**Hand-over after the visit to the switchboard builder**

They build 230/400 V TN-S distribution boards and want a four-pole DIN rail surge protector, type 2+3 (EN 61643-11), protecting L1, L2, L3 and N to PE. They would take 100,000 a year.

**Where it goes**
- On a 35 mm top-hat rail (EN 60715), two 18 mm modules wide.
- The panel cover has a 46 mm window for the usual 45 mm nose; shoulders sit 44 mm in front of the rail.
- At most 80 mm in front of the rail when mounted, and 110 mm between wiring ducts, also while it is being taken off.
- Cabinet air is −40 to 85 °C. Fingers must be safe to IP20.

**What it connects to**
- Line wires to 10 mm², up to 5 mm across, tightened at 1.2 Nm.
- A PE wire to 35 mm², up to 8 mm across, tightened at 2 Nm. The same terminal must also take their fork busbar: fork 12 mm wide, 2 mm thick, slot 6 mm.

**What it must do**
- Carry 15 kA per pole repeatedly and 30 kA once (8/20 µs), and hold the voltage to 1.5 kV.
- Be safe at 25 kA fault current behind their 100 A gG fuse.
- Keep unlike poles 5.5 mm apart through air and 6.3 mm along surfaces.
- When one conductor's protection wears out, cut off that path alone before it overheats, and show this at the front without an auxiliary supply.
- Let a fitter replace worn protection by hand, board switched off and wiring untouched. It should pull out at 20 to 70 N, and a wrong or reversed replacement must not make contact.

**Our side:** we mould, press, machine and assemble in house, and have regular suppliers for castings, sintered parts, extrusions, wire parts, fasteners, plating, printed circuits and electrical components.

**Design reasoning**

**What the brief comes down to**

Three things compete for 36 mm of width: four surge paths, four line terminals with their insulation, and four disconnectors that work without power. I size the conductors for 40 kA, above the 30 kA asked. Such an 8/20 pulse carries about 20,000 A²s.

**Four surge paths in two modules**

1. *Limiter: a zinc oxide varistor per pole.* A spark gap can draw mains current after the surge; a varistor blocks again by itself. I buy 34 mm square discs rated 275 V and 40 kA, allowed for at 3.3 mm thick with solder. Lying flat, one disc fills the nose. Standing upright, four fit side by side.

2. *Two cartridges of two poles.* With greased contacts I estimate 33 N per socket jaw and a friction of 0.17. A two-pole cartridge has four blades: 4 × 2 × 33 × 0.17 = 45 N. One four-pole cartridge would need 90 N, beyond the 70 N limit. Four single ones lose on width: a path reaches 8.9 mm from the middle of a shared 1 mm wall, and swapping its half of that wall for a 0.8 mm cover wall makes 9.2 mm, against 9 mm available.

3. *Frame and cover.* A red PBT-GF30 frame has a varistor pocket on each side of its dividing wall. A PA6 cover, 17.8 × 45 mm, snaps over it. The frame's key reaches 8.5 mm below the cartridge and the blades 9 mm. If the key lands on the bay floor, the blade tips are still 1.2 mm above the socket mouths. The key sits off centre, so it also stops a reversed cartridge.

**Cutting off a worn varistor**

4. *A soldered leaf and a spring-driven shield.* A worn varistor leaks current and heats its electrode. A 5 × 12 mm tin-bismuth joint melts there at 138 °C and a phosphor bronze leaf lifts. The leaf alone would open only about 1.1 to 1.5 mm across the joint (4° over 16 to 21 mm), too little to rely on against a mains arc. So a 0.8 mm PPS slider drives 9 mm into the gap and stays there.

5. *Melting point.* The leaf is 14 × 0.3 mm, or 4.2 mm². A 40 kA pulse warms it by about 40 K, so to 125 °C in an 85 °C cabinet. A 96 °C alloy could let go on a healthy surge. The disc heats the joint too: 30 kA at 1.5 kV leaves up to 780 J in its 20 g, or 78 K at 0.5 J/gK. From 85 °C that could pass 138 °C, so alloy or disc must change unless a fuller heat sum clears them.

6. *Spring force.* Two springs of 0.2 N/mm push each slider. Set, they are compressed 12.5 mm: 2 × 0.2 × 12.5 = 5 N. At the stop 3.5 mm remains: 1.4 N. The joint is 60 mm², so the slider's push shears it at only 5/60 = 0.08 MPa on average. The leaf's turned-up tip also peels at its edge, so creep is still to be tested.

7. *Indicator.* The slider carries a green flag 6 mm long under a 2.8 mm window. After 9 mm of travel the flag has gone and the red frame shows. It needs no supply and cannot be reset.

**Four line poles at 8.8 mm pitch**

8. *Walls instead of distance.* Sockets 5 mm wide with 5.5 mm of air between them need a 10.5 mm pitch, which makes the four 36.5 mm wide before any housing. At 8.8 mm pitch only 3.8 mm lies between them, so partitions must lengthen the path. Their tops lap 2.5 mm into grooves under the bay floor.

9. *Shell over carrier.* Splitting the base down its middle would put a seam between two poles. Instead a carrier holds the base's metal parts from below and a one-piece shell snaps over it at six barbs. Both are PA6-GF30 V0.

10. *Sockets.* Each is a lyre-shaped phosphor bronze clip, 5 × 1 mm, welded by its foot. Both jaws carry current the same way, so a surge draws them together. When a cartridge is pulled, the clip rises 0.2 mm and bears under the bay floor.

**Terminals that keep the clamping force in metal**

11. *Line terminals.* An M4 screw stands on a fixed brass tongue and draws a cage up, which squeezes the wire from below. At 1.2 Nm the force is about 1.2/(0.2 × 0.004) = 1,500 N, and it closes through screw, cage, wire and tongue; the plastic takes only the driver's thrust and torque. A cage folded from 0.8 mm strip would offer about one turn of thread. The metal injection moulded cage has a 4 mm roof, or 5.7 turns.

12. *PE terminal.* One M5 screw must clamp a fork and a wire. It hangs by its head on a brass bracket astride the cage, so its pull grips the fork under the head and the wire under the tongue. At 2 Nm it pulls 2,000 N. The tongue is 8.8 × 3 mm: 1,000 × (4.25 − 0.9)/13.2 = 254 MPa, against a yield of about 330 MPa. At 2 mm thick it would see 570 MPa.

13. *Captive screws.* The heads are 6.5 and 10 mm wide under holes of 5.2 and 7.3 mm. A screw undone too far runs off its thread before its head meets the shell.

**Holding the rail**

14. Two fixed hooks take one lip and an acetal latch the other. The latch reaches 1.3 mm behind a 35 mm rail's lip and travels 2.5 mm. Its spring, 4.6 N/mm, clamps the rail with 2.4 × 4.6 = 11 N and rises to 21 N at full travel.

**Making 100,000 a year**

- Shell, carrier, cover, frame, sliders, latch: injection moulded, with draft. Slides form the windows and wire entries.
- Contacts, bridge, clips, blades, leaves, electrodes: stamped from strip and tinned; one thickness each.
- Fork bracket: sawn from drawn brass channel and drilled.
- Cages: metal injection moulded, tapped, zinc plated.
- Screws: cold headed, thread rolled, zinc plated.
- Barriers round the solder pads: die cut from aramid paper.
- Rim seals: epoxy, run round the soldered discs in a jig and cured.
- Springs: coiled stainless wire.
- Bought: varistors and solder preforms.

**Assembly**

1. Solder the electrodes to the varistors, and the blades to the earth tabs and leaves. Run epoxy round each disc's edge and its pad electrode's rim, 0.2 mm thick at the edge, glue the barrier on over it and cure.
2. Put each varistor with its earth blade into the frame, then the springs. Insert the slider near its stop and draw it back.
3. Add preform, leaf and line blade; make the low-melting joint last. Snap the cover on.
4. Weld the clips to bars and bridge, then tin them. Add the cages, solder on the fork bracket, run the screws in and grease the jaws.
5. Load latch, spring and terminals into the carrier. Snap the shell on.
6. Plug in the cartridges and test each pole to PE.

**Check against the brief**

| Target | Verdict |
|---|---|
| Two modules, 45 mm nose, shoulder at 44 mm | Met: 36, 45 and 44 mm |
| 80 mm in front of rail | Met: 71.2 mm |
| 110 mm between ducts | Met: 98.7 mm, latch pulled out; tilted 9° to come off, 98.7 cos 9° + 42 sin 9° + 1.6 = 106 mm |
| 35 mm rail | Met at 35 mm: recess 35.3 mm; open at 34.7 mm, where the latch doesn't clamp |
| Wires of 5 and 8 mm | Met: 5.1 and 8.1 mm clear after draft |
| Fork 12 × 2 mm | Met: way in 12.8 mm wide, 2.1 mm clear under its lip |
| 1.2 and 2 Nm | To be tested; with the fork under its head and an 8 mm wire, the PE screw has only about 1.6 turns in its cage, whose strength at 2,000 N is still to be worked out |
| Type 2+3, EN 61643-11 | To be tested, type 3 with the combination wave |
| 15 and 30 kA, 1.5 kV | To be tested; discs rated 40 kA, but the joint's heat is open (point 5) |
| 25 kA behind 100 A gG | To be tested |
| 5.5 mm air, 6.3 mm surface | To be tested. A bare disc would miss: 5.3 mm round it at its earth tab, and only 2 + 1.4 = 3.4 mm through air from its pad electrode past its edge to the earth blade. So epoxy seals the pad electrode's rim and the disc's edge, and the barrier covers the rest; the metal left bare in the barrier's window lies (34.4 − 6.4)/2 = 14 mm from the barrier's edge at the earth end. This counts only if the epoxy bonds without a gap: before release, dummy discs of insulating ceramic, sealed alike, must pass a flashover test between pad electrode and earth blade; a real varistor would conduct first. Between poles to be tested; estimated 6.5 mm |
| Separate cut-off and display | Four of each; trip to be tested |
| Pull of 20 to 70 N | To be tested; estimated 45 N; the wires stay in the base |
| Wrong or reversed cartridge makes no contact | To be tested; 1.2 mm short of the sockets when straight, about 0.9/18 × 20 = 1 mm less when tilted in the bay's play, so the key must be longer; other ratings must carry their key elsewhere |
| IP20 | To be tested; live wire entries are 5.2 × 5.5 mm |
| −40 to 85 °C | To be tested |
| 100,000 a year | Not shown; cycle times to be worked out |

**Weak spots still open**

- The pull depends on contact grease; dry tin could need 80 N or more. Unless the grease is shown to last, a jaw may press with only 33 × 70/80 = 29 N.
- At 40 kA I estimate 65 to 85 N of repulsion at a jaw, against 33 N of spring and 75 N of magnetic pull. This needs a surge test.
- The PE tongue has little strength in hand: 254 of about 330 MPa at 2 Nm. A torque factor under 0.2 × 254/330 = 0.15 would bend it, so the screw's coating must stay above that or the tongue become thicker.
- A line tongue ends only 4.4 mm inside its wire entry, so the finger test matters there.
- A rail at the narrow end of its tolerance, 34.7 mm, is hooked but not clamped; the latch's shoulder must stand 0.3 mm further in.

design.py (build123d, millimetres) builds the pieces and their assembly, and ends with product, the parts list, where each made piece names the folder of its shop programs. Its other words: bodies: what moves as one, the first standing still; joins: how the copies of a body hold; joints: a tree, each at 0 in the pose drawn; stops: copies that meet at the end of a range; couples: gears, screws, belts and cables; springs: their two ends; order: each copy with the way it comes from, and how far; show: about six seconds of the product at work; stands: false if it is held, hung or bolted down; mounted: what a wall, door or bench holds; yearly: how many are made in a year; spec: the ratings, loads, sizes and flows of such a product; tools: tool points with their payload. Part 1 of 2:

FILE: design.py
from math import cos, radians, sin, tan

from build123d import *


DRAFT, PLAY = 0.5, 0.2
SIDES = (-1, 1)

# Base: line terminals toward +y, earth terminal and latch toward -y
MODULE, END, NOSE = 18, 45, 22.5
RAIL_FLOOR, RAIL_HALF = 5.5, 17.65  # EN 60715 TH 35: recess 35.3; the foot stops at the standard 5.5
RAIL_SLOT, RAIL_GRIP = 1.15, 1.6  # EN 60715 TH 35: behind lips of 1 mm
SHOULDER = RAIL_FLOOR + 44  # DIN 43880
BAY_FLOOR, KNEE, LEDGE, HEEL = 23, 38.7, 43.5, 4
WALL, SIDE_WALL, END_WALL, RIM = 1.5, 0.9, 1.9, 1.4
DECK, UNDER_BAY = RAIL_FLOOR + WALL, BAY_FLOOR - WALL
BAYS = (-MODULE / 2, MODULE / 2)
BAY_HALF = NOSE + 0.3  # room for the polyamide cover to swell
POLE_PITCH = 8.8
POLES = [(n - 1.5) * POLE_PITCH for n in range(4)]
PARTITIONS, CROSS_WALL = (-POLE_PITCH, 0, POLE_PITCH), 12
EARTH_X, TERMINAL_Y = BAYS[1], 35
SNAPS = [(-33.2, 6.8), (0, 9.4), (33.2, 6.8)]  # middle and sill of each side window
SNAP_W, SNAP_H = 4.4, 3

# Contacts and terminals; unlike poles keep 6.3 apart through air and along every seam
STRIP, STRIP_R, SOCKET_W, SOCKET_FLAT, SOCKET_LEAN, SOCKET_FLARE = 1, 2, 5, 2.4, 27, 27
SOCKET_Z, SOCKET_PRELOAD = 9.5, 2.5  # each jaw presses with 33 N, and gets a film of contact grease after plating
CAGE_LENGTH, ROOF, APRON_T, CREST = 8, 4, 0.8, 0.3
FLOOR_STEPS = [(0.8, 0), (2.2, CREST / 2), (CAGE_LENGTH / 2, CREST)]  # depth from the mouth, and rise
CAGE_FRONT, CAGE_BACK = TERMINAL_Y + CAGE_LENGTH / 2, TERMINAL_Y - CAGE_LENGTH / 2
TOWER_BACK, TOWER_FRONT, BAY_WALL = CAGE_BACK - PLAY - WALL, END - END_WALL - 0.2, NOSE + 1.6
BAR_END, BAR_EDGE, POST = CROSS_WALL + 0.8, 20.2, (RAIL_HALF + 0.5, 22.1)
BRACKET, BRACKET_L, BRACKET_H, BRACKET_W, BRACKET_HOLE = 2, 12.5, 14, 11.4, 5.3  # takes a comb fork 12 wide and up to 2 thick
LINE = dict(wall=0.8, floor=1.8, width=5.2, opening=5.5, travel=5.15, apron=5, entry=(5.2, 5.5),
            bar=1.5, bend=1.2, tongue=4.8, under=24, tip=40.6, riser=TOWER_BACK - 0.1,
            thread=4, pitch=0.7, shank=11, pilot=1.2, head=6.5, head_h=3.4, access=5.2,
            recess=2.2, slot=(4.4, 0.85), cone=(1.3, 2.2))  # ISO 8764 cross driver No. 1, or a blade 0.8 x 4
EARTH = dict(wall=1.2, floor=2.2, width=9.2, opening=8.5, travel=BRACKET_H - BRACKET - ROOF - PLAY, apron=6, entry=(9.6, 9.3),
             bar=3, bend=3, tongue=8.8, under=19.1, tip=TERMINAL_Y + BRACKET_L / 2, riser=26.6,  # the tongue bears the screw's pull between the bracket's legs
             thread=5, pitch=0.8, shank=13.5, pilot=0.6, head=10, head_h=4, access=7.3,
             recess=2.8, slot=(5.8, 1.05), cone=(2, 3.2))  # ISO 8764 cross driver No. 2, or a blade 1 x 5.5
TERMINALS = [(x, 1, LINE) for x in POLES] + [(EARTH_X, -1, EARTH)]
FORK_SEAT = EARTH["under"] + EARTH["bar"] + BRACKET_H
APRON_XS, APRON_YS = (EARTH_X - EARTH["width"] / 2 - 0.3, EARTH_X + EARTH["width"] / 2 + 0.3), (-CAGE_FRONT - 0.1, APRON_T + 0.4 - CAGE_FRONT)
APRON_Z = EARTH["under"] - EARTH["opening"] - EARTH["apron"] - 0.4  # floor of the room for the earth cage's apron

# Rail latch
LATCH_W, LATCH_Z, LATCH_H, LATCH_TIP, LATCH_TRAVEL = 12, 1.9, 3.3, 51.2, 2.5
NUB, LATCH_LAND, LATCH_GRIP = (-38.2, -36.2), 0.4, 1.3
LATCH_SHOULDER = 0.6 - RAIL_HALF  # stands into the recess, so that the spring clamps the rail's edges with 11 N
LATCH_SPRING = dict(wire=0.6, outer=3.2, active_coils=14, free_length=16.1, fitted_length=14)

# Cartridge: z from the bay floor, x from its middle plane
COVER_HALF, COVER_H, CROWN, COVER_SIDE, COVER_END = 8.9, 53, 0.7, 0.8, 1.5
GUIDE_X, GUIDE_W, GUIDE_DEPTH = 7.2, 1.4, 0.85
GRIP_W, GRIP_Z, GRIP_PITCH, GRIP_GROOVE = 12.4, (28, 51.6), 0.7, 0.3
WINDOW_X, WINDOW_Y = 3.2, (-15, -12.2)

# Inside the cartridge
CEILING, FRAME_END, FRAME_FLOOR, FRAME_TOP, DIVIDER = 51.8, 20.4, 2, 50.5, 1
KEY_Y, KEY_W, KEY_H = (1, 6), 3, 8.5  # the key stops a wrong cartridge before its blades touch
VARISTOR, VARISTOR_T, MIDDLE = 34, 3.3, 25.6  # the disc is 3.1 +-0.2, with 0.1 of solder on each face
POCKET = VARISTOR / 2 + 0.4
ELECTRODE, ELECTRODE_T, ELECTRODE_R, FLUX_HOLE, FLUX_PITCH = 30, 0.3, 3, 3, 19
PAD, PAD_H, SOLDER_T, BARRIER_T = (5, 12), 0.3, 0.2, 0.25
BARRIER, BARRIER_WINDOW = VARISTOR + 0.4, [side + 1.4 for side in PAD]
VARISTOR_X = DIVIDER / 2 + ELECTRODE_T
PLATE_X = VARISTOR_X + VARISTOR_T
PAD_X = PLATE_X + ELECTRODE_T + PAD_H
LEAF_T, LEAF_R, LEAF_W, LEAF_TIP, LEAF_LIFT, LEAF_PRELOAD, LEAF_RAMP = 0.3, 0.6, 14, 1.4, 4, 4.5, 45
BLADE_T, BLADE_W, BLADE_X, BLADE_Y, BLADE_REACH, BLADE_LUGS = 1, 4, MODULE / 4, 18.9, 9, (12, 35)
BLADE_IN, BLADE_OUT = BLADE_X - BLADE_W / 2, BLADE_X + BLADE_W / 2
SHROUD, SHROUD_H = (6.8, 3.8), 5  # rises from the bay floor into the cartridge, round each line blade
STEP_Y, HOOD = BLADE_Y - SHROUD[1] / 2 - 1.4, SHROUD_H + 0.5  # the frame's floor steps up over the shrouds
FLOOR_TOPS, BARB_W = (FRAME_FLOOR, HOOD + FRAME_FLOOR), 5.6  # at the earth end and the line end
DIVIDER_GROOVE = NOSE - 0.75
CHANNEL, CHANNEL_W = 21.2, 4.8
SLIDER_X, SLIDER_T, SLIDER_BACK, LUG, TRIP = PAD_X + 0.4, 0.8, -16, 10, 9  # the shield clears the pad of the thickest disc
LUG_BACK, SPRING_X = STEP_Y - TRIP - LUG, 2.8
TRIP_SPRING = dict(wire=0.4, outer=4, active_coils=24, free_length=26.5, fitted_length=POCKET + LUG_BACK)


def about(middle, size):
    return middle - size / 2, middle + size / 2


def downward(x, y, z):
    return Plane((x, y, z), (1, 0, 0), (0, 0, -1))


def drafted(plane, sketch, height, mode=Mode.ADD, draft=DRAFT):
    """A sketch, extruded with draft from a plane."""
    add(plane * extrude(sketch, height, taper=draft, mode=Mode.PRIVATE), mode=mode)


def pad(plane, us, vs, height, mode=Mode.ADD, draft=DRAFT):
    """A block on a plane."""
    with BuildSketch() as section:
        with Locations((sum(us) / 2, sum(vs) / 2)):
            Rectangle(abs(us[1] - us[0]), abs(vs[1] - vs[0]))
    drafted(plane, section.sketch, height, mode, draft)


def rib(xs, ys, z0, z1, mode=Mode.ADD, draft=DRAFT):
    """An upright block that narrows from z0 to z1."""
    way = 1 if z1 > z0 else -1
    pad(Plane((0, 0, z0), (1, 0, 0), (0, 0, way)), xs, [way * y for y in ys], abs(z1 - z0), mode, draft)


def cut(xs, ys, z0, z1, draft=0):
    rib(xs, ys, z0, z1, Mode.SUBTRACT, draft)


def profile(plane, points, span, mode=Mode.ADD):
    """A polygon, extruded over a span along the plane's normal."""
    with BuildSketch(plane.offset(min(span))) as section:
        Polygon(*points, align=None)
    extrude(section.sketch, max(span) - min(span), dir=plane.z_dir, mode=mode)


def bent_strip(path, thickness, radius, width, at=0):
    """Sheet bent along a centre line in the XZ plane."""
    with BuildSketch(Plane.XZ.offset(-at - width / 2)) as section:
        with BuildLine():
            FilletPolyline(*path, radius=radius + thickness / 2)
        trace(line_width=thickness)
    extrude(section.sketch, width, dir=(0, -1, 0))


def cage_floor(size):
    return size["under"] - size["opening"]


def tongue_top(size):
    return size["under"] + size["bar"]


def screw_tip(size):
    """A line screw stands on its tongue; the earth screw hangs by its head on the fork bracket."""
    return FORK_SEAT - size["shank"] if size is EARTH else tongue_top(size)


def cage_roof(size):
    underside = size["opening"] + size["bar"] + PLAY
    return underside, underside + ROOF


def screw_stop(size):
    """A screw that is undone too far runs off its thread before its head reaches this height."""
    return cage_floor(size) + cage_roof(size)[1] - size["pilot"] + size["shank"] + size["head_h"] + PLAY


def thread_length(size):
    return size["shank"] - 1.5 * size["pitch"]


def shell_room():
    # The hollow of the shell
    with BuildPart() as room:
        rib(about(0, 2 * (MODULE - SIDE_WALL)), about(0, 2 * (END - END_WALL)), 0, SHOULDER)
        fillet(room.edges().filter_by_position(Axis.Z, 1, SHOULDER - 1), 0.4)
        half = [(BAY_WALL, UNDER_BAY), (BAY_WALL + 0.25, SHOULDER - WALL), (KNEE - 0.8, SHOULDER - WALL),
                (END - 3, LEDGE - WALL), (END, LEDGE - WALL), (END, 0)]
        profile(Plane.YZ, half + [(-y, z) for y, z in reversed(half)], (-MODULE, MODULE), Mode.INTERSECT)
        # Bosses that trap the screw heads, and ribs that hold the tongues and the fork bracket down
        for x in POLES:
            cut(about(x, 7.2), about(TERMINAL_Y, 7.2), SHOULDER, screw_stop(LINE), DRAFT)
            cut(about(x, 1.4), (TERMINAL_Y, END), SHOULDER, screw_stop(LINE), DRAFT)
            cut(about(x, 1.4), (CAGE_FRONT + 0.1, END), SHOULDER, tongue_top(LINE) + PLAY, DRAFT)
        with BuildSketch() as boss:
            Circle(EARTH["access"] / 2 + 1.1)
        drafted(downward(EARTH_X, -TERMINAL_Y, SHOULDER), boss.sketch, SHOULDER - screw_stop(EARTH), Mode.SUBTRACT)
        cut(about(EARTH_X, 1.2), (-TERMINAL_Y, -NOSE), SHOULDER, screw_stop(EARTH), DRAFT)
        cut(about(EARTH_X, 1.2), (EARTH["head"] / 2 + PLAY - TERMINAL_Y, -NOSE), SHOULDER, FORK_SEAT + PLAY, DRAFT)
        # Grooves under the bay floor that lap the carrier's partitions
        for x in [wall + side * 1.1 for wall in PARTITIONS for side in SIDES]:
            cut(about(x, 0.9), (CROSS_WALL + 0.8, BAY_WALL), UNDER_BAY, UNDER_BAY - 2.5, DRAFT)
        # Angled rib that guides the earth cage and keeps the latch and its spring in their trough
        for xs, ys in (((1.1, 3), (-END, 1 - CAGE_BACK)), ((-2, 3), about(-CAGE_BACK, 2))):
            cut(xs, ys, SHOULDER, LATCH_Z + LATCH_H + PLAY, DRAFT)
        # Post that takes the rail's push just behind the latch's nose, so that the latch slides and doesn't cock
        cut(about(0, 2), [-y for y in POST], UNDER_BAY, LATCH_Z + LATCH_H + PLAY, DRAFT)
    return room.part


def wire_entry(x, end, size, radius, funnel):
    """An arched opening with a funnel, in an end wall."""
    face = Plane((x, end * END, cage_floor(size) + CREST), (end, 0, 0), (0, -end, 0))
    (width, height), arches = size["entry"], []
    for grow in (funnel, 0):
        with BuildSketch(face.offset(funnel - grow)) as arch:
            with Locations((0, height / 2)):
                Rectangle(width + 2 * grow, height + 2 * grow)
            fillet(arch.vertices().group_by(Axis.Y)[-1], radius + grow)
        arches.append(arch.sketch)
    loft(arches, ruled=True, mode=Mode.SUBTRACT)
    extrude(arches[1], END_WALL, mode=Mode.SUBTRACT)


def make_shell():
    with BuildPart() as shell:
        with BuildSketch(Plane.YZ):
            with BuildLine():
                Polyline((-END, LEDGE), (-END, HEEL), (-END + HEEL, 0), (-19.8, 0), (-18.8, 0.6), (-RAIL_HALF, 6.3),
                         (18.2, 6.3), (18.4, 0.8), (19.3, 0), (END, HEEL), (END, LEDGE))
                for end in SIDES:
                    ThreePointArc((end * END, LEDGE), (end * 42.4, 47), (end * KNEE, SHOULDER))
                    Polyline((end * KNEE, SHOULDER), (end * (BAY_HALF + 0.25), SHOULDER), (end * BAY_HALF, BAY_FLOOR))
                Line((-BAY_HALF, BAY_FLOOR), (BAY_HALF, BAY_FLOOR))
            make_face()
        extrude(amount=MODULE, both=True)
        chamfer([e for e in shell.edges() if abs(e.center().X) > 1 and abs(e.center().Y) > NOSE + 1 and e.center().Z > HEEL], 0.6)
        for end in SIDES:
            # Scoop between the rims of each shoulder
            with BuildSketch(Plane.YZ) as scoop:
                Polygon(*[(end * y, z) for y, z in [(KNEE - 3, SHOULDER), (KNEE, SHOULDER), (END - 2, LEDGE + 0.3), (END - 0.6, LEDGE + 0.3),
                                                    (END + 1, LEDGE - 1.3), (END + 1, SHOULDER + 1), (KNEE - 3, SHOULDER + 1)]], align=None)
                fillet([v for v in scoop.vertices() if KNEE - 1 < abs(v.X) < END - 1], 2)
            extrude(amount=MODULE - RIM, both=True, mode=Mode.SUBTRACT)
            # Guide ribs for the cartridges, with a lead-in
            for x in [bay + side * GUIDE_X for bay in BAYS for side in SIDES]:
                rib(about(x, GUIDE_W - 0.3), (end * (BAY_HALF - GUIDE_DEPTH), end * (NOSE + 1)), BAY_FLOOR, SHOULDER)
            lead_in = [(BAY_HALF, SHOULDER), (BAY_HALF - 1, SHOULDER), (BAY_HALF - 1, SHOULDER - 1.7)]
            profile(Plane.YZ, [(end * y, z) for y, z in lead_in], (-MODULE, MODULE), Mode.SUBTRACT)
        add(shell_room(), mode=Mode.SUBTRACT)
        for x, end, size in TERMINALS:
            with Locations((x, end * TERMINAL_Y, SHOULDER)):
                Hole(size["access"] / 2, SHOULDER - screw_stop(size))
        with Locations((EARTH_X, -TERMINAL_Y, SHOULDER)):
            Cone(EARTH["access"] / 2 - 0.2, EARTH["access"] / 2 + 0.8, 1.4, mode=Mode.SUBTRACT)
        wire_entry(EARTH_X, -1, EARTH, 2.2, 1.4)
        for x in POLES:
            wire_entry(x, 1, LINE, 1.5, 0.8)
        # Slot for a fork busbar, with a lip before the screw head
        front, slot_w, slot_z = Plane((0, -END, 0), (-1, 0, 0), (0, 1, 0)), 13.4, (FORK_SEAT - 1.4, FORK_SEAT + 2.4)
        cut(about(EARTH_X, slot_w), (-END, -END + 2.5), *slot_z)
        pad(front, about(-EARTH_X, slot_w + 1.6), (slot_z[0] - 0.8, slot_z[1] + 0.8), 0.8, Mode.SUBTRACT, 45)
        rib(about(EARTH_X, 8), (-END + 0.3, -END + 2.1), slot_z[1] + 0.8, FORK_SEAT + 2.1, draft=0)
        # Blank panel, rectangular port, latch notch and corner reliefs
        cut((-14.5, -2), (-END, -END + 0.2), 13.7, 20.9)
        cut((0.2, 2.2), (-END, -END + 2.5), 10.4, 13.3)
        cut(about(0, LATCH_W + 2 * PLAY), (-END, -END + 2.5), 0, LATCH_Z + LATCH_H + PLAY)
        for side in SIDES:
            cut(about(side * 16.1, 1), (-END, -END + 2.5), 0, HEEL + 0.4)
            for y, sill in SNAPS:
                cut((side * (MODULE - 2), side * MODULE), about(y, SNAP_W), sill, sill + SNAP_H)
        # Funnelled blade slots, shrouded at the line end, and key holes in the bay floor
        for x in [bay + side * BLADE_X for bay in BAYS for side in SIDES]:
            top = BAY_FLOOR + SHROUD_H
            rib(about(x, SHROUD[0]), about(BLADE_Y, SHROUD[1]), BAY_FLOOR, top, draft=2)
            cut(about(x, BLADE_W + 0.8), about(BLADE_Y, BLADE_T + 0.8), top, UNDER_BAY, DRAFT)
            cut(about(x, BLADE_W + 1.6), about(BLADE_Y, BLADE_T + 1.6), top, top - 1, 30)
            cut(about(x, BLADE_W + 2), about(-BLADE_Y, BLADE_T + 1.9), BAY_FLOOR, UNDER_BAY, 20)
        for bay in BAYS:
            cut(about(bay, KEY_W + 2), (KEY_Y[0] - 1, KEY_Y[1] + 1), BAY_FLOOR, UNDER_BAY, 20)
    return shell.part


def wire_mouth(x, end, size):
    # The wire's way through the wall before a cage; the corbels over it carry the tip of the tongue
    half, high = size["width"] / 2 + 0.05, size["opening"] - CREST
    side = [(half, 0), (half, high - 1.5), (half - 1, high - 0.5), (half - 1, high + 0.5)]
    with BuildPart() as mouth:
        with BuildSketch() as section:
            Polygon(*side, *[(-u, v) for u, v in reversed(side)], align=None)
        drafted(Plane((x, end * END, cage_floor(size) + CREST), (end, 0, 0), (0, -end, 0)), section.sketch, END - CAGE_FRONT)
    return mouth.part


def make_carrier():
    # Floor of the base with the rail foot and the seats of all metal parts
    edge, trough, kerb = MODULE - SIDE_WALL - 0.1, LATCH_W + 2 * PLAY, POLES[-1] + SOCKET_W / 2 + PLAY
    across = (-MODULE, MODULE)
    with BuildPart() as carrier:
        rib(across, (-TOWER_FRONT, TOWER_FRONT), RAIL_FLOOR, DECK, draft=0)
        # Feet, cored from below
        for end in SIDES:
            rib(about(0, 2 * edge - 0.2), (end * RAIL_HALF, end * TOWER_FRONT), RAIL_FLOOR, 0)
            inner = 0.6 if end > 0 else trough / 2 + WALL
            for side in SIDES:
                cut((side * inner, side * (edge - WALL)), (end * (RAIL_HALF + WALL), end * (TOWER_FRONT - WALL)), 0, RAIL_FLOOR, DRAFT)
        profile(Plane.YZ, [(19.3, 0), (END, HEEL), (END, 0)], across, Mode.SUBTRACT)
        profile(Plane.YZ, [(-END + HEEL, 0), (-END, HEEL), (-END, 0)], across, Mode.SUBTRACT)
        for side in SIDES:
            # Kerbs, posts under the bay floor and cross walls
            rib((side * kerb, side * MODULE), (-CAGE_BACK + 0.5, CAGE_BACK - 0.5), DECK, DECK + 7)
            rib((side * (edge - WALL), side * MODULE), (-CROSS_WALL, CROSS_WALL), DECK, UNDER_BAY)
            rib(across, about(side * CROSS_WALL, 1.3), DECK, UNDER_BAY)
        rib((-MODULE, WALL - edge), (-TOWER_FRONT, -TOWER_BACK), DECK, DECK + 7)
        # Line terminals: partitions, end walls, and rests for the contacts and cages
        rest = cage_floor(LINE) - LINE["floor"]
        for x in PARTITIONS:
            rib(about(x, 1.9), (BAY_WALL + 0.1, TOWER_FRONT), DECK, screw_stop(LINE) + 3)
            rib(about(x, 1.3), (CROSS_WALL, BAY_WALL + 1), DECK, UNDER_BAY)
        slope = [(KNEE - 1.2, SHOULDER - WALL), (END - 3.2, LEDGE - WALL - 0.3), (END, LEDGE - WALL - 0.3), (END, SHOULDER)]
        profile(Plane.YZ, slope, across, Mode.SUBTRACT)
        for ys in ((TOWER_BACK, CAGE_BACK - 0.1), (CAGE_FRONT + 0.1, LINE["tip"] + 1)):
            rib(across, ys, DECK, tongue_top(LINE) + 3)
        for side in SIDES:
            rib((side * (kerb + 0.05), side * MODULE), (TOWER_BACK + 0.5, CAGE_FRONT + 1), DECK, rest)
        rib(across, about(TERMINAL_Y, 1.2), DECK, rest)
        for x in POLES:
            rib(about(x, LINE["tongue"] / 2), (CROSS_WALL, TOWER_BACK + 0.5), DECK, SOCKET_Z - LINE["bar"])
        # Earth terminal: three walls round the cage, its rest, a slot for its apron, and the bed of the bridge
        half, top = EARTH["width"] / 2 + EARTH["wall"], tongue_top(EARTH) - PLAY
        rib((EARTH_X - half, MODULE), (0.5 - TOWER_FRONT, -CAGE_FRONT - 0.1), DECK, top)
        rib((trough / 2, MODULE), (0.1 - CAGE_BACK, -TOWER_BACK), DECK, top)
        rib((EARTH_X + half + 0.1, MODULE), (-CAGE_FRONT - 2, -TOWER_BACK), DECK, top + 7)
        rib(about(EARTH_X, 1.2), (2 - CAGE_FRONT, 0.5 - CAGE_BACK), DECK, cage_floor(EARTH) - EARTH["floor"])
        cut(APRON_XS, APRON_YS, DECK, APRON_Z)
        cut((-kerb, kerb), (EARTH["bar"] - EARTH["riser"], 0.15 - BAR_END), DECK, SOCKET_Z - EARTH["bar"])
        # Wire mouths, and slots for the tongues
        for x, end, size in TERMINALS:
            add(wire_mouth(x, end, size), mode=Mode.SUBTRACT)
            for ys, sill in (((CAGE_FRONT, END), size["under"]), ((TOWER_BACK - 1, CAGE_BACK + 1), cage_floor(size))):
                cut(about(x, size["tongue"] + 0.5), [end * y for y in ys], tongue_top(size) + 3, sill, DRAFT)
        # Trough of the latch, with the nub that seats its spring and stops it
        cut(about(0, trough + 0.1), (-END, -RAIL_HALF + 0.3), DECK + WALL, LATCH_Z, DRAFT)
        cut(about(0, trough + 0.4), (-END, 0.4 - CAGE_FRONT), 0, DECK + WALL, DRAFT)
        rib(about(0, 6), NUB, LATCH_Z, LATCH_Z + 3, draft=0)
        rib(about(0, 2 * edge), (-END, END), 0, SHOULDER, Mode.INTERSECT)
        for side in SIDES:
            # Fixed rail hooks, and barbs for the shell
            lip, tip = RAIL_FLOOR - RAIL_SLOT, RAIL_HALF - RAIL_GRIP
            profile(Plane.YZ, [(19, 0), (19, lip), (tip + 0.5, lip), (tip, lip - 0.5), (tip, 1.6), (tip + 0.5, 0.6), (RAIL_HALF, 0)],
                    (side * (edge - 6), side * (edge - 0.3)))
            for y, sill in SNAPS:
                barb = [(edge - 1, sill + PLAY), (edge + 0.55, sill + PLAY), (edge + 0.55, sill + 0.7), (edge - 0.2, sill + 2.8), (edge - 1, sill + 2.8)]
                profile(Plane.XZ, [(side * x, z) for x, z in barb], about(-y, SNAP_W - 2 * PLAY))
    return carrier.part


def make_rail_latch():
    tip, lip = LATCH_SHOULDER + LATCH_GRIP, RAIL_FLOOR - RAIL_SLOT - LATCH_Z
    half = LATCH_W / 2
    with BuildPart() as latch:
        with BuildSketch():
            with BuildLine():
                Polyline((half, 1.2 - LATCH_TIP), (half, tip), (-half, tip), (-half, 1.2 - LATCH_TIP))
                ThreePointArc((-half, 1.2 - LATCH_TIP), (0, -LATCH_TIP), (half, 1.2 - LATCH_TIP))
            make_face()
            fillet(vertices().group_by(Axis.Y)[0], 0.8)
        extrude(amount=LATCH_H, taper=DRAFT)
        fillet(latch.faces().sort_by(Axis.Z)[-1].edges(), 0.4)
        with BuildSketch() as scallops:
            with GridLocations(6.4, 0, 2, 1):
                Circle(2)
        drafted(downward(0, -LATCH_TIP - 1.4, LATCH_H), scallops.sketch, LATCH_H, Mode.SUBTRACT)
        # Eye for a flat or cross screwdriver, and the heel under it
        with BuildSketch() as eye:
            RectangleRounded(8.4, 3.4, 0.7)
            Circle(2.7)
        drafted(downward(0, -END - 1.3, LATCH_H), eye.sketch, LATCH_H, Mode.SUBTRACT)
        rib(about(0, 2.4), (0.2 - LATCH_TIP, 1.9 - LATCH_TIP), 0, -1.8)
        # Nose with its lead-in, windows for nub and spring, a notch under the earth cage's apron, and coring
        profile(Plane.YZ, [(tip, lip - LATCH_LAND), (-RAIL_HALF - 0.1, 0), (tip, 0)], (-half, half), Mode.SUBTRACT)
        cut((-half, half), (LATCH_SHOULDER, tip), lip, LATCH_H)
        cut(about(0, 6.5), (NUB[0] - 0.03, NUB[1] + LATCH_TRAVEL + 0.03), LATCH_H, 0, DRAFT)
        cut(about(0, LATCH_SPRING["outer"] + 0.4), (NUB[1], NUB[1] + LATCH_SPRING["fitted_length"] + 0.02), LATCH_H, 0, DRAFT)
        cut((half / 2, LATCH_W), (APRON_YS[0] - PLAY, APRON_YS[1] + LATCH_TRAVEL), LATCH_H, APRON_Z - LATCH_Z, DRAFT)
        for side in SIDES:
            cut(about(side * 3.9, 1.6), (-33, -20), LATCH_H, WALL, DRAFT)
    return latch.part


def make_spring(size):
    # The envelope of a compression spring at its fitted length
    with BuildPart() as spring:
        with BuildSketch():
            Circle(size["outer"] / 2)
            Circle(size["outer"] / 2 - size["wire"], mode=Mode.SUBTRACT)
        extrude(amount=size["fitted_length"])
    return spring.part


def cage_blank(size):
    # A solid ring; z = 0 is its floor, whose steps bite the wire; as it rises its apron keeps wires from going under it
    roof = cage_roof(size)
    with BuildPart() as cage:
        with BuildSketch() as ring:
            with Locations((0, (roof[1] - size["floor"]) / 2)):
                Rectangle(size["width"] + 2 * size["wall"], roof[1] + size["floor"])
            chamfer(ring.vertices(), 0.4)
        back, front = [Plane((0, end * CAGE_LENGTH / 2, 0), (end, 0, 0), (0, -end, 0)) for end in SIDES]
        drafted(front, ring.sketch, CAGE_LENGTH, draft=DRAFT / 2)
        pad(front, about(0, size["width"]), (-size["apron"], -1), APRON_T)
        for mouth in (back, front):
            for depth, rise in FLOOR_STEPS:
                pad(mouth, about(0, size["width"]), (rise, roof[0]), depth, Mode.SUBTRACT)
    return cage.part


def make_cage(size):
    # Its roof is tapped through
    with BuildPart() as cage:
        add(cage_blank(size))
        with Locations((0, 0, cage_roof(size)[1])):
            Hole(size["thread"] / 2, ROOF + 1)
    return cage.part


def recess(size):
    # Corners of the four wings round the recess's cone; their floor is flat
    arm, half = size["slot"][0] / 2, size["slot"][1] / 2
    quarter = [Vector(arm, -half), Vector(arm, half), Vector(half, half)]
    return [tuple(corner.rotate(Axis.Z, turn))[:2] for turn in (0, 90, 180, 270) for corner in quarter]


def screw_outline(size, shank_r):
    """Half section from the plain pilot to the recess's cone; the neck keeps the blank's diameter."""
    neck, head, under, top = (size["thread"] - 0.65 * size["pitch"]) / 2, size["head"] / 2, size["shank"], size["shank"] + size["head_h"]
    pilot, start, thread_end = neck - 0.25, size["pilot"], thread_length(size)
    shank = [(shank_r, start), (shank_r, thread_end), (neck, thread_end + 0.2)] if shank_r else [(neck, start)]
    cone = [(size["cone"][1] / 2, top), (size["cone"][0] / 2, top - size["recess"]), (0, top - size["recess"])]
    return [(0, 0), (pilot, 0), (pilot, start - 0.2), *shank, (neck, under - 0.2), (neck + 0.2, under),
            (head, under), (head, top - 0.4), (head - 0.4, top), *cone]


def make_screw(size):
    # A clamp screw whose head is wider than its access hole
    with BuildPart() as screw:
        with BuildSketch(Plane.XZ):
            Polygon(*screw_outline(size, size["thread"] / 2), align=None)
        revolve(axis=Axis.Z)
        top = size["shank"] + size["head_h"]
        profile(Plane.XY, recess(size), (top - size["recess"], top), Mode.SUBTRACT)
    return screw.part


def socket_path():
    """From one flare over its jaw and round the flat foot to the other."""
    lean, flare, r = radians(SOCKET_LEAN), radians(SOCKET_FLARE), STRIP_R + STRIP / 2
    heel = SOCKET_FLAT / 2 + r * tan(radians(45) + lean / 2)
    jaw = (BLADE_T + STRIP) / 2 + r - r * cos((flare - lean) / 2) / cos((flare + lean) / 2)
    knee, top = STRIP / 2 + (heel - jaw) / tan(lean), UNDER_BAY - PLAY - SOCKET_Z - STRIP / 2 * sin(flare)
    half = [(heel, STRIP / 2), (jaw, knee), (jaw + (top - knee) * tan(flare), top)]
    return [(-x, z) for x, z in reversed(half)] + half


def make_socket_clip():
    # Drawn as the blade spreads it; it is fed at its foot, so that its jaws share a surge and are drawn together by it
    with BuildPart() as clip:
        bent_strip(socket_path(), STRIP, STRIP_R, SOCKET_W)
    return clip.part


def bar_path(size):
    """From the tip of the tongue, down behind the cage, to the foot that carries the socket."""
    high, low, riser = size["under"] + size["bar"] / 2, SOCKET_Z - size["bar"] / 2, size["riser"] - size["bar"] / 2
    return [(size["tip"], high), (riser, high), (riser, low), (BAR_END, low)]


def make_line_contact():
    # The current bar of one pole; x runs out from the middle of the base
    with BuildPart() as contact:
        bent_strip(bar_path(LINE), LINE["bar"], LINE["bend"], LINE["tongue"])
    return contact.part


def bridge_foot():
    """Corners of the plate under the four earth sockets, notched for the shell's post."""
    half, notch, tongue = POLES[-1] + SOCKET_W / 2, POST[0] - 0.3, about(EARTH_X, EARTH["tongue"])
    return [(BAR_EDGE, tongue[0]), (BAR_EDGE, 1.3), (notch, 1.3), (notch, -1.3), (BAR_EDGE, -1.3),
            (BAR_EDGE, -half), (BAR_END, -half), (BAR_END, half), (BAR_EDGE, half), (BAR_EDGE, tongue[1])]


def make_earth_bridge():
    # The common current bar
    with BuildPart() as bridge:
        bent_strip(bar_path(EARTH), EARTH["bar"], EARTH["bend"], EARTH["tongue"], EARTH_X)
        profile(Plane.XY, bridge_foot(), (SOCKET_Z - EARTH["bar"], SOCKET_Z))
    return bridge.part


def make_fork_bracket():
    # Stands on the earth tongue astride the cage; one pull of the screw clamps a fork under its head and a wire under the tongue
    with BuildPart() as bracket:
        rib(about(0, BRACKET_W), about(0, BRACKET_L), 0, BRACKET_H, draft=0)
        cut(about(0, BRACKET_W), about(0, BRACKET_L - 2 * BRACKET), BRACKET, BRACKET_H)
        Hole(BRACKET_HOLE / 2)
    return bracket.part


def cover_inside(z):
    return COVER_HALF - COVER_SIDE - z * tan(radians(DRAFT))


def cover_room():
    with BuildPart() as room:
        rib(about(0, 2 * cover_inside(0)), about(0, 2 * (NOSE - COVER_END)), 0, CEILING)
        fillet(room.edges().filter_by_position(Axis.Z, 1, CEILING + 1), 0.3)
        rib(about(0, DIVIDER + 1.2), (0, DIVIDER_GROOVE), 0, CEILING)  # takes the edge of the dividing wall
    return room.part


def make_cover():
    with BuildPart() as cover:
        with BuildSketch(Plane.YZ):
            with BuildLine():
                Polyline((-NOSE, COVER_H), (-NOSE, 0), (NOSE, 0), (NOSE, COVER_H))
                ThreePointArc((NOSE, COVER_H), (0, COVER_H + CROWN), (-NOSE, COVER_H))
            make_face()
        extrude(amount=COVER_HALF, both=True)
        fillet(cover.faces().sort_by(Axis.Z)[-1].edges(), 0.3)
        with BuildSketch() as grip:
            with Locations(Rot(Z=45)):
                with GridLocations(0, GRIP_PITCH, 1, 35):
                    Rectangle(COVER_H, GRIP_GROOVE)
            Rectangle(GRIP_W, GRIP_Z[1] - GRIP_Z[0], mode=Mode.INTERSECT)
        for end, sill in zip(SIDES, FLOOR_TOPS):
            # Ribbed grip between two guide grooves and two bevelled corners, which run out above the shoulder
            extrude(Plane((0, end * NOSE, sum(GRIP_Z) / 2), (-end, 0, 0), (0, end, 0)) * grip.sketch, -0.2, mode=Mode.SUBTRACT)
            for side in SIDES:
                cut(about(side * GUIDE_X, GUIDE_W), (end * NOSE, end * (NOSE - GUIDE_DEPTH)), 0, COVER_H - 0.8)
                corner = [(side * x, end * y) for x, y in ((COVER_HALF, NOSE), (COVER_HALF, NOSE - 0.9), (COVER_HALF - 0.6, NOSE))]
                with BuildSketch(Plane.XY.offset(GRIP_Z[0])) as bevel:
                    Polygon(*corner, align=None)
                extrude(bevel.sketch, COVER_H, dir=(0, 0, 1), mode=Mode.SUBTRACT)
                loft([bevel.sketch, Vertex(*corner[0], GRIP_Z[0] - 1)], mode=Mode.SUBTRACT)
            # Flared groove mouths, lead-in and snap window
            for x in about(0, 2 * GUIDE_X):
                flare = [(x - GUIDE_W, 0), (x + GUIDE_W, 0), (x, 4)]
                profile(Plane.XZ, flare, (-end * NOSE, -end * (NOSE - GUIDE_DEPTH)), Mode.SUBTRACT)
            profile(Plane.YZ, [(end * NOSE, 0), (end * NOSE, 1.2), (end * (NOSE - 0.6), 0)], (-COVER_HALF, COVER_HALF), Mode.SUBTRACT)
            cut(about(0, BARB_W + 2 * PLAY), (end * NOSE, end * (NOSE - 2)), sill, sill + 2.5)
        # Status windows in their recess
        cut(about(0, 13.6), (WINDOW_Y[0], WINDOW_Y[1] + 0.3), CEILING + 0.7, COVER_H + CROWN)
        for side in SIDES:
            cut(about(side * WINDOW_X, 3), WINDOW_Y, CEILING, COVER_H)
        add(cover_room(), mode=Mode.SUBTRACT)
    return cover.part


def make_frame():
    # A varistor pocket and two spring channels on each side of a dividing wall
    mid, mouth, track, rim = Plane.YZ, NOSE - COVER_END - PLAY, SLIDER_X - 0.1, BLADE_Y - BLADE_T / 2
    roof, top, edge = (MIDDLE + CHANNEL + CHANNEL_W / 2, FRAME_TOP), CEILING - 0.1, DIVIDER_GROOVE - 0.15
    with BuildPart() as frame:
        profile(mid, [(-FRAME_END, 0), (edge, 0), (edge - top * tan(radians(DRAFT)), top), (-FRAME_END, top)], (0, DIVIDER / 2))
        # The floor's step and a rib in the upper channel stop the slider
        with BuildSketch() as floor:
            Polygon((-mouth, 0), (STEP_Y + 1, 0), (STEP_Y + 1, HOOD), (mouth, HOOD), (mouth, FLOOR_TOPS[1]),
                    (STEP_Y, FLOOR_TOPS[1]), (STEP_Y, FRAME_FLOOR), (-mouth, FRAME_FLOOR), align=None)
        drafted(mid, floor.sketch, cover_inside(HOOD) - 0.15)
        pad(mid, (STEP_Y, POCKET + 0.5), about(MIDDLE + CHANNEL, 1.2), track)
        pad(mid, KEY_Y, (-KEY_H, 1), KEY_W / 2, draft=0)
        # The roof is the red field under the flag
        pad(mid, (-FRAME_END, FRAME_END), roof, track)
        pad(mid, (0, FRAME_END), roof, cover_inside(FRAME_TOP) - 0.15)
        for end, sill in zip(SIDES, FLOOR_TOPS):
            pad(mid, (end * POCKET, end * rim), (sill - 1, FRAME_TOP - 0.5), BLADE_OUT - 0.3)
            pad(mid, (-POCKET - 0.5, POCKET + 0.5), (MIDDLE + end * POCKET, MIDDLE + end * (CHANNEL - CHANNEL_W / 2)), track)
            # Slotted lugs and floor that take the blades; the lower lug stands in their notch
            for z in BLADE_LUGS:
                pad(mid, (end * (POCKET + 0.5), end * FRAME_END), about(z, 2), BLADE_IN + 3)
            slot, tooth = (end * rim, end * (rim + BLADE_T + 0.15)), about(BLADE_LUGS[0], 3)
            for zs, depth in (((0, tooth[0]), BLADE_IN), (tooth, BLADE_IN + 1), ((tooth[1], BLADE_LUGS[1] + 2), BLADE_IN)):
                pad(mid.offset(depth), slot, zs, 7, Mode.SUBTRACT, 0)
            barb = [(-1.15, -0.5), (-0.1, -0.5), (-0.1, PLAY), (0.9, PLAY), (0.9, 0.6), (-0.3, 2.5), (-1.15, 2.5)]
            profile(mid, [(end * (mouth + y), sill + z) for y, z in barb], (0, BARB_W / 2))
        # Gap for the earth electrode's tab
        pad(Plane((7, 0, MIDDLE), (0, 1, 0), (-1, 0, 0)), (-BLADE_Y, 0.5 - POCKET), about(0, LEAF_W + 0.6), 7 - DIVIDER / 2, Mode.SUBTRACT)
        mirror(about=mid)
    return frame.part


def blade_outline():
    """Its notch straddles a lug of the frame, and the cover shuts it in by its shoulder, high above the cover's rim."""
    top, shoulder, notch = BLADE_LUGS[1] + 1, cover_inside(BLADE_LUGS[0]) - 0.15, about(BLADE_LUGS[0], 2.2)
    return [(BLADE_IN + 1, -BLADE_REACH), (BLADE_OUT - 1, -BLADE_REACH), (BLADE_OUT, 1.5 - BLADE_REACH), (BLADE_OUT, notch[0] - 3),
            (shoulder, notch[0] - 1), (shoulder, notch[1] + 1), (BLADE_OUT, notch[1] + 3), (BLADE_OUT, top), (BLADE_IN, top),
            (BLADE_IN, notch[1]), (BLADE_IN + 1, notch[1]), (BLADE_IN + 1, notch[0]), (BLADE_IN, notch[0]), (BLADE_IN, 1.5 - BLADE_REACH)]


def make_plug_contact():
    # A flat blade that enters a socket of the base
    with BuildPart() as blade:
        profile(Plane.XY, blade_outline(), about(0, BLADE_T))
    return blade.part


# The pieces of one path lie flat: x along the cartridge, z outward from its dividing wall.
def make_varistor():
    # A zinc oxide plate
    with BuildPart() as varistor:
        with BuildSketch():
            RectangleRounded(VARISTOR, VARISTOR, 4)
        extrude(amount=VARISTOR_T)
    return varistor.part


def electrode_plate():
    with BuildSketch() as plate:
        RectangleRounded(ELECTRODE, ELECTRODE, ELECTRODE_R)
        with GridLocations(FLUX_PITCH, FLUX_PITCH, 2, 2):
            Circle(FLUX_HOLE / 2, mode=Mode.SUBTRACT)
    return plate.sketch


def tab_path():
    corner = -BLADE_Y - (BLADE_T + ELECTRODE_T) / 2
    return [(0, ELECTRODE_T / 2), (corner, ELECTRODE_T / 2), (corner, BLADE_OUT - DIVIDER / 2)]


def make_earth_electrode():
    # Its bent tab laps the earth blade
    with BuildPart() as electrode:
        extrude(electrode_plate(), ELECTRODE_T)
        bent_strip(tab_path(), ELECTRODE_T, ELECTRODE_T, LEAF_W)
    return electrode.part


def make_pad_electrode():
    # Its embossed pad carries the thermal joint
    foot = [about(0, side + 2 * PAD_H) for side in PAD]
    with BuildPart() as electrode:
        extrude(electrode_plate(), ELECTRODE_T)
        rib(*foot, ELECTRODE_T, ELECTRODE_T + PAD_H, draft=45)
        cut(*foot, 0, PAD_H, 45)
    return electrode.part


def make_barrier():
    # Insulates the leaf from the electrode round the pad
    with BuildPart() as barrier:
        with BuildSketch():
            Rectangle(BARRIER, BARRIER)
            Rectangle(*BARRIER_WINDOW, mode=Mode.SUBTRACT)
        extrude(amount=BARRIER_T)
    return barrier.part


def make_rim_seal():
    # Epoxy round the disc's edge and the pad electrode's rim, flush with the electrode under the barrier
    with BuildPart() as seal:
        with BuildSketch():
            RectangleRounded(BARRIER, BARRIER, 4)
        extrude(amount=VARISTOR_T + ELECTRODE_T)
        add(make_varistor(), mode=Mode.SUBTRACT)
        with BuildSketch(Plane.XY.offset(VARISTOR_T)):
            RectangleRounded(ELECTRODE, ELECTRODE, ELECTRODE_R)
        extrude(amount=ELECTRODE_T, mode=Mode.SUBTRACT)
    return seal.part


def make_thermal_solder():
    # The fusible link between pad and leaf, which holds the slider back
    with BuildPart() as solder:
        with BuildSketch():
            Rectangle(*PAD)
        extrude(amount=SOLDER_T)
    return solder.part


def leaf_path():
    foot, root, tip = PAD_X + SOLDER_T + LEAF_T / 2, BLADE_Y + (BLADE_T + LEAF_T) / 2, radians(LEAF_RAMP)
    return [(-PAD[0] / 2 - LEAF_TIP * cos(tip), foot + LEAF_TIP * sin(tip)), (-PAD[0] / 2, foot), (PAD[0] / 2 + 0.5, foot),
            (root, BLADE_OUT + LEAF_R + LEAF_T), (root, BLADE_IN + 0.5)]


def make_disconnect_leaf():
    # Drawn as soldered down; it springs off the pad when the solder melts
    with BuildPart() as leaf:
        bent_strip(leaf_path(), LEAF_T, LEAF_R, LEAF_W)
    return leaf.part


def make_slider(side):
    # A shield whose nose bears under the tip of the soldered leaf, two spring lugs and the flag
    land, face, edge, ramp = SLIDER_X + 0.45, SLIDER_X + SLIDER_T, CHANNEL + CHANNEL_W / 2 - PLAY, radians(LEAF_RAMP)
    nose = -PAD[0] / 2 - LEAF_T / 2 * tan(ramp / 2) - (land - PAD_X - SOLDER_T) / tan(ramp)
    flag, flag_y = (SLIDER_BACK, SLIDER_BACK + 6), (FRAME_TOP + PLAY - MIDDLE, CEILING - 0.25 - MIDDLE)
    with BuildPart() as slider:
        wedge = [(SLIDER_BACK, SLIDER_X), (nose - 0.5, SLIDER_X), (nose, SLIDER_X + 0.15), (nose, land), (nose - 0.5, face), (SLIDER_BACK, face)]
        profile(Plane.XZ, wedge, about(0, LEAF_W + 2))
        for way in SIDES:
            rib((SLIDER_BACK, nose), (way * (LEAF_W / 2 + 1), way * edge), SLIDER_X, face, draft=0)
            y = way * CHANNEL
            lug, top = ((LUG_BACK, LUG_BACK + LUG), about(y, CHANNEL_W - 2 * PLAY)), cover_inside(MIDDLE + way * side * edge) - PLAY
            rib(*lug, SLIDER_X, DIVIDER / 2 + 0.3)
            rib(*lug, SLIDER_X, top, draft=0)
            cut((LUG_BACK + 1, LUG_BACK + LUG - 1), about(y, 2.4), top, DIVIDER / 2 + 1.3, DRAFT)
        rib(flag, (side * edge, side * flag_y[1]), SLIDER_X, face, draft=0)
        rib(flag, [side * y for y in flag_y], SLIDER_X, DIVIDER / 2 + 0.3)
    return slider.part


def flat(bay, side, x=0):
    """Place of a piece of the path on one side of a cartridge."""
    return Plane((bay + side * x, 0, BAY_FLOOR + MIDDLE), (0, 1, 0), (side, 0, 0)).location

PATHS = [(bay, side) for bay in BAYS for side in SIDES]
SPRING_SEATS = [(bay + side * SPRING_X, -POCKET, BAY_FLOOR + MIDDLE + way * CHANNEL) for bay, side in PATHS for way in SIDES]
LATCH_SEAT = (0, NUB[1], LATCH_Z + LATCH_H / 2)

if __name__ == "__main__":
    contact, clip, line_cage, line_screw = make_line_contact(), make_socket_clip(), make_cage(LINE), make_screw(LINE)
    cover, frame, blade, varistor, leaf = make_cover(), make_frame(), make_plug_contact(), make_varistor(), make_disconnect_leaf()
    earth_electrode, pad_electrode, barrier, solder = make_earth_electrode(), make_pad_electrode(), make_barrier(), make_thermal_solder()
    seal = make_rim_seal()
    left_slider, right_slider, trip_spring = make_slider(-1), make_slider(1), make_spring(TRIP_SPRING)
    assembly = Compound(children=[
        Location() * make_carrier(),  # Carrier-1
        Location() * make_shell(),  # Shell-1
        Location((0, 0, LATCH_Z)) * make_rail_latch(),  # Rail latch-1
        Location(LATCH_SEAT, (-90, 0, 0)) * make_spring(LATCH_SPRING),  # Latch spring-1
        *[Location((x, 0, 0), (0, 0, 90)) * contact for x in POLES],  # Line contact
        *[Location((x, TERMINAL_Y, cage_floor(LINE))) * line_cage for x in POLES],  # Line cage
        *[Location((x, TERMINAL_Y, screw_tip(LINE))) * line_screw for x in POLES],  # Line screw
        Location((0, 0, 0), (0, 0, -90)) * make_earth_bridge(),  # Earth bridge-1
        *[Location((x, y, SOCKET_Z), (0, 0, 90)) * clip for y in (BLADE_Y, -BLADE_Y) for x in POLES],  # Socket clip
        Location((EARTH_X, -TERMINAL_Y, FORK_SEAT), (180, 0, 0)) * make_fork_bracket(),  # Fork bracket-1
        Location((EARTH_X, -TERMINAL_Y, cage_floor(EARTH)), (0, 0, 180)) * make_cage(EARTH),  # Earth cage-1
        Location((EARTH_X, -TERMINAL_Y, screw_tip(EARTH))) * make_screw(EARTH),  # Earth screw-1
        *[Location((bay, 0, BAY_FLOOR)) * frame for bay in BAYS],  # Frame
        *[Location((bay, 0, BAY_FLOOR)) * cover for bay in BAYS],  # Cover
        *[Plane((bay, end * BLADE_Y, BAY_FLOOR), (side, 0, 0), (0, -side, 0)).location * blade for bay, side in PATHS for end in SIDES],  # Plug contact
        *[flat(*path, DIVIDER / 2) * earth_electrode for path in PATHS],  # Earth electrode
        *[flat(*path, VARISTOR_X) * varistor for path in PATHS],  # Varistor
        *[flat(*path, PLATE_X) * pad_electrode for path in PATHS],  # Pad electrode
        *[flat(*path, VARISTOR_X) * seal for path in PATHS],  # Rim seal
        *[flat(*path, PLATE_X + ELECTRODE_T) * barrier for path in PATHS],  # Barrier
        *[flat(*path, PAD_X) * solder for path in PATHS],  # Thermal solder
        *[flat(*path) * leaf for path in PATHS],  # Disconnect leaf
        *[flat(bay, -1) * left_slider for bay in BAYS],  # Left slider
        *[flat(bay, 1) * right_slider for bay in BAYS],  # Right slider
        *[Location(seat, (-90, 0, 0)) * trip_spring for seat in SPRING_SEATS],  # Trip spring
    ])

UP = [0, 0, 1]
bodies = {"base": ["Carrier-1"], "latch": ["Rail latch-1"]}
joins = [["Shell-1", "Carrier-1", "snap"], ["Fork bracket-1", "Earth bridge-1", "solder"]]  # lasting joints: tin-silver-copper, 217 C
joints = [{"name": "latch", "type": "slide", "on": "base", "moves": "latch", "at": LATCH_SEAT, "axis": [0, -1, 0], "range": [0, LATCH_TRAVEL]}]
stops = [{"joint": "latch", "at": at, "between": ["Rail latch-1", "Carrier-1"]} for at in (0, LATCH_TRAVEL)]
springs = [{"copy": "Latch spring-1", "from": ["base", LATCH_SEAT], "to": ["latch", Vector(LATCH_SEAT) + (0, LATCH_SPRING["fitted_length"], 0)]}]
couples = []


def put(copies, way=None, travel=30):
    copies = [copies] if isinstance(copies, str) else copies
    return {"put": copies, "from": way, "travel": travel} if way else {"put": copies}


order = [put("Carrier-1"), {"put": ["Rail latch-1"], "path": [[0, -2, 0], [0, 0, 3.15], [0, -30, 0]]}, put("Latch spring-1", UP)]

# Terminals: the screw draws the cage up; once the cage is down it backs out, which lets a fork under the earth screw's head; that lift is a slide
for name, (x, end, size), n in zip(("L1", "L2", "L3", "N", "PE"), TERMINALS, (1, 2, 3, 4, 1)):
    kind, bar, sockets = ("Line", f"Line contact-{n}", [n]) if size is LINE else ("Earth", "Earth bridge-1", range(5, 9))
    clips, bracket = [f"Socket clip-{k}" for k in sockets], [] if size is LINE else ["Fork bracket-1"]
    seat = bracket[0] if bracket else bar
    joins += [[copy, bar, "weld"] for copy in clips]
    cage, screw, at = f"{kind} cage-{n}", f"{kind} screw-{n}", [x, end * TERMINAL_Y, tongue_top(size)]
    lift, turn, travel = f"{name} cage", f"{name} screw", size["travel"]
    bodies |= {lift: [cage], turn: [screw]}
    back_out = screw_stop(size) - screw_tip(size) - size["shank"] - size["head_h"]
    joints += [{"name": turn, "type": "turn-slide", "on": "base", "moves": turn, "at": at, "axis": [0, 0, -1],
                "range": {"turn": [0, 360 * travel / size["pitch"]], "slide": [-back_out, 0]}, "holds_by": [screw, cage]},
               {"name": lift, "type": "slide", "on": "base", "moves": lift, "at": at, "axis": UP, "range": [0, travel]}]
    couples += [{"follows": lift, "drive": f"{turn}.turn", "ratio": size["pitch"] / 360, "between": [cage, screw]}]
    stops += [{"joint": lift, "at": 0, "between": [cage, "Carrier-1"]}, {"joint": lift, "at": travel, "between": [cage, seat]}]
    stops += [{"joint": f"{turn}.slide", "at": 0, "between": [screw, seat]}, {"joint": f"{turn}.slide", "at": -back_out, "between": [screw, "Shell-1"]}]
    steps = [put(bar), put(clips, UP), put(cage, [0, end, 0]), *[put(copy, UP) for copy in (*bracket, screw)]]
    order += [{"group": name, "steps": steps}, put(f"@{name}", UP, 40)]
order += [put("Shell-1", UP, 50)]
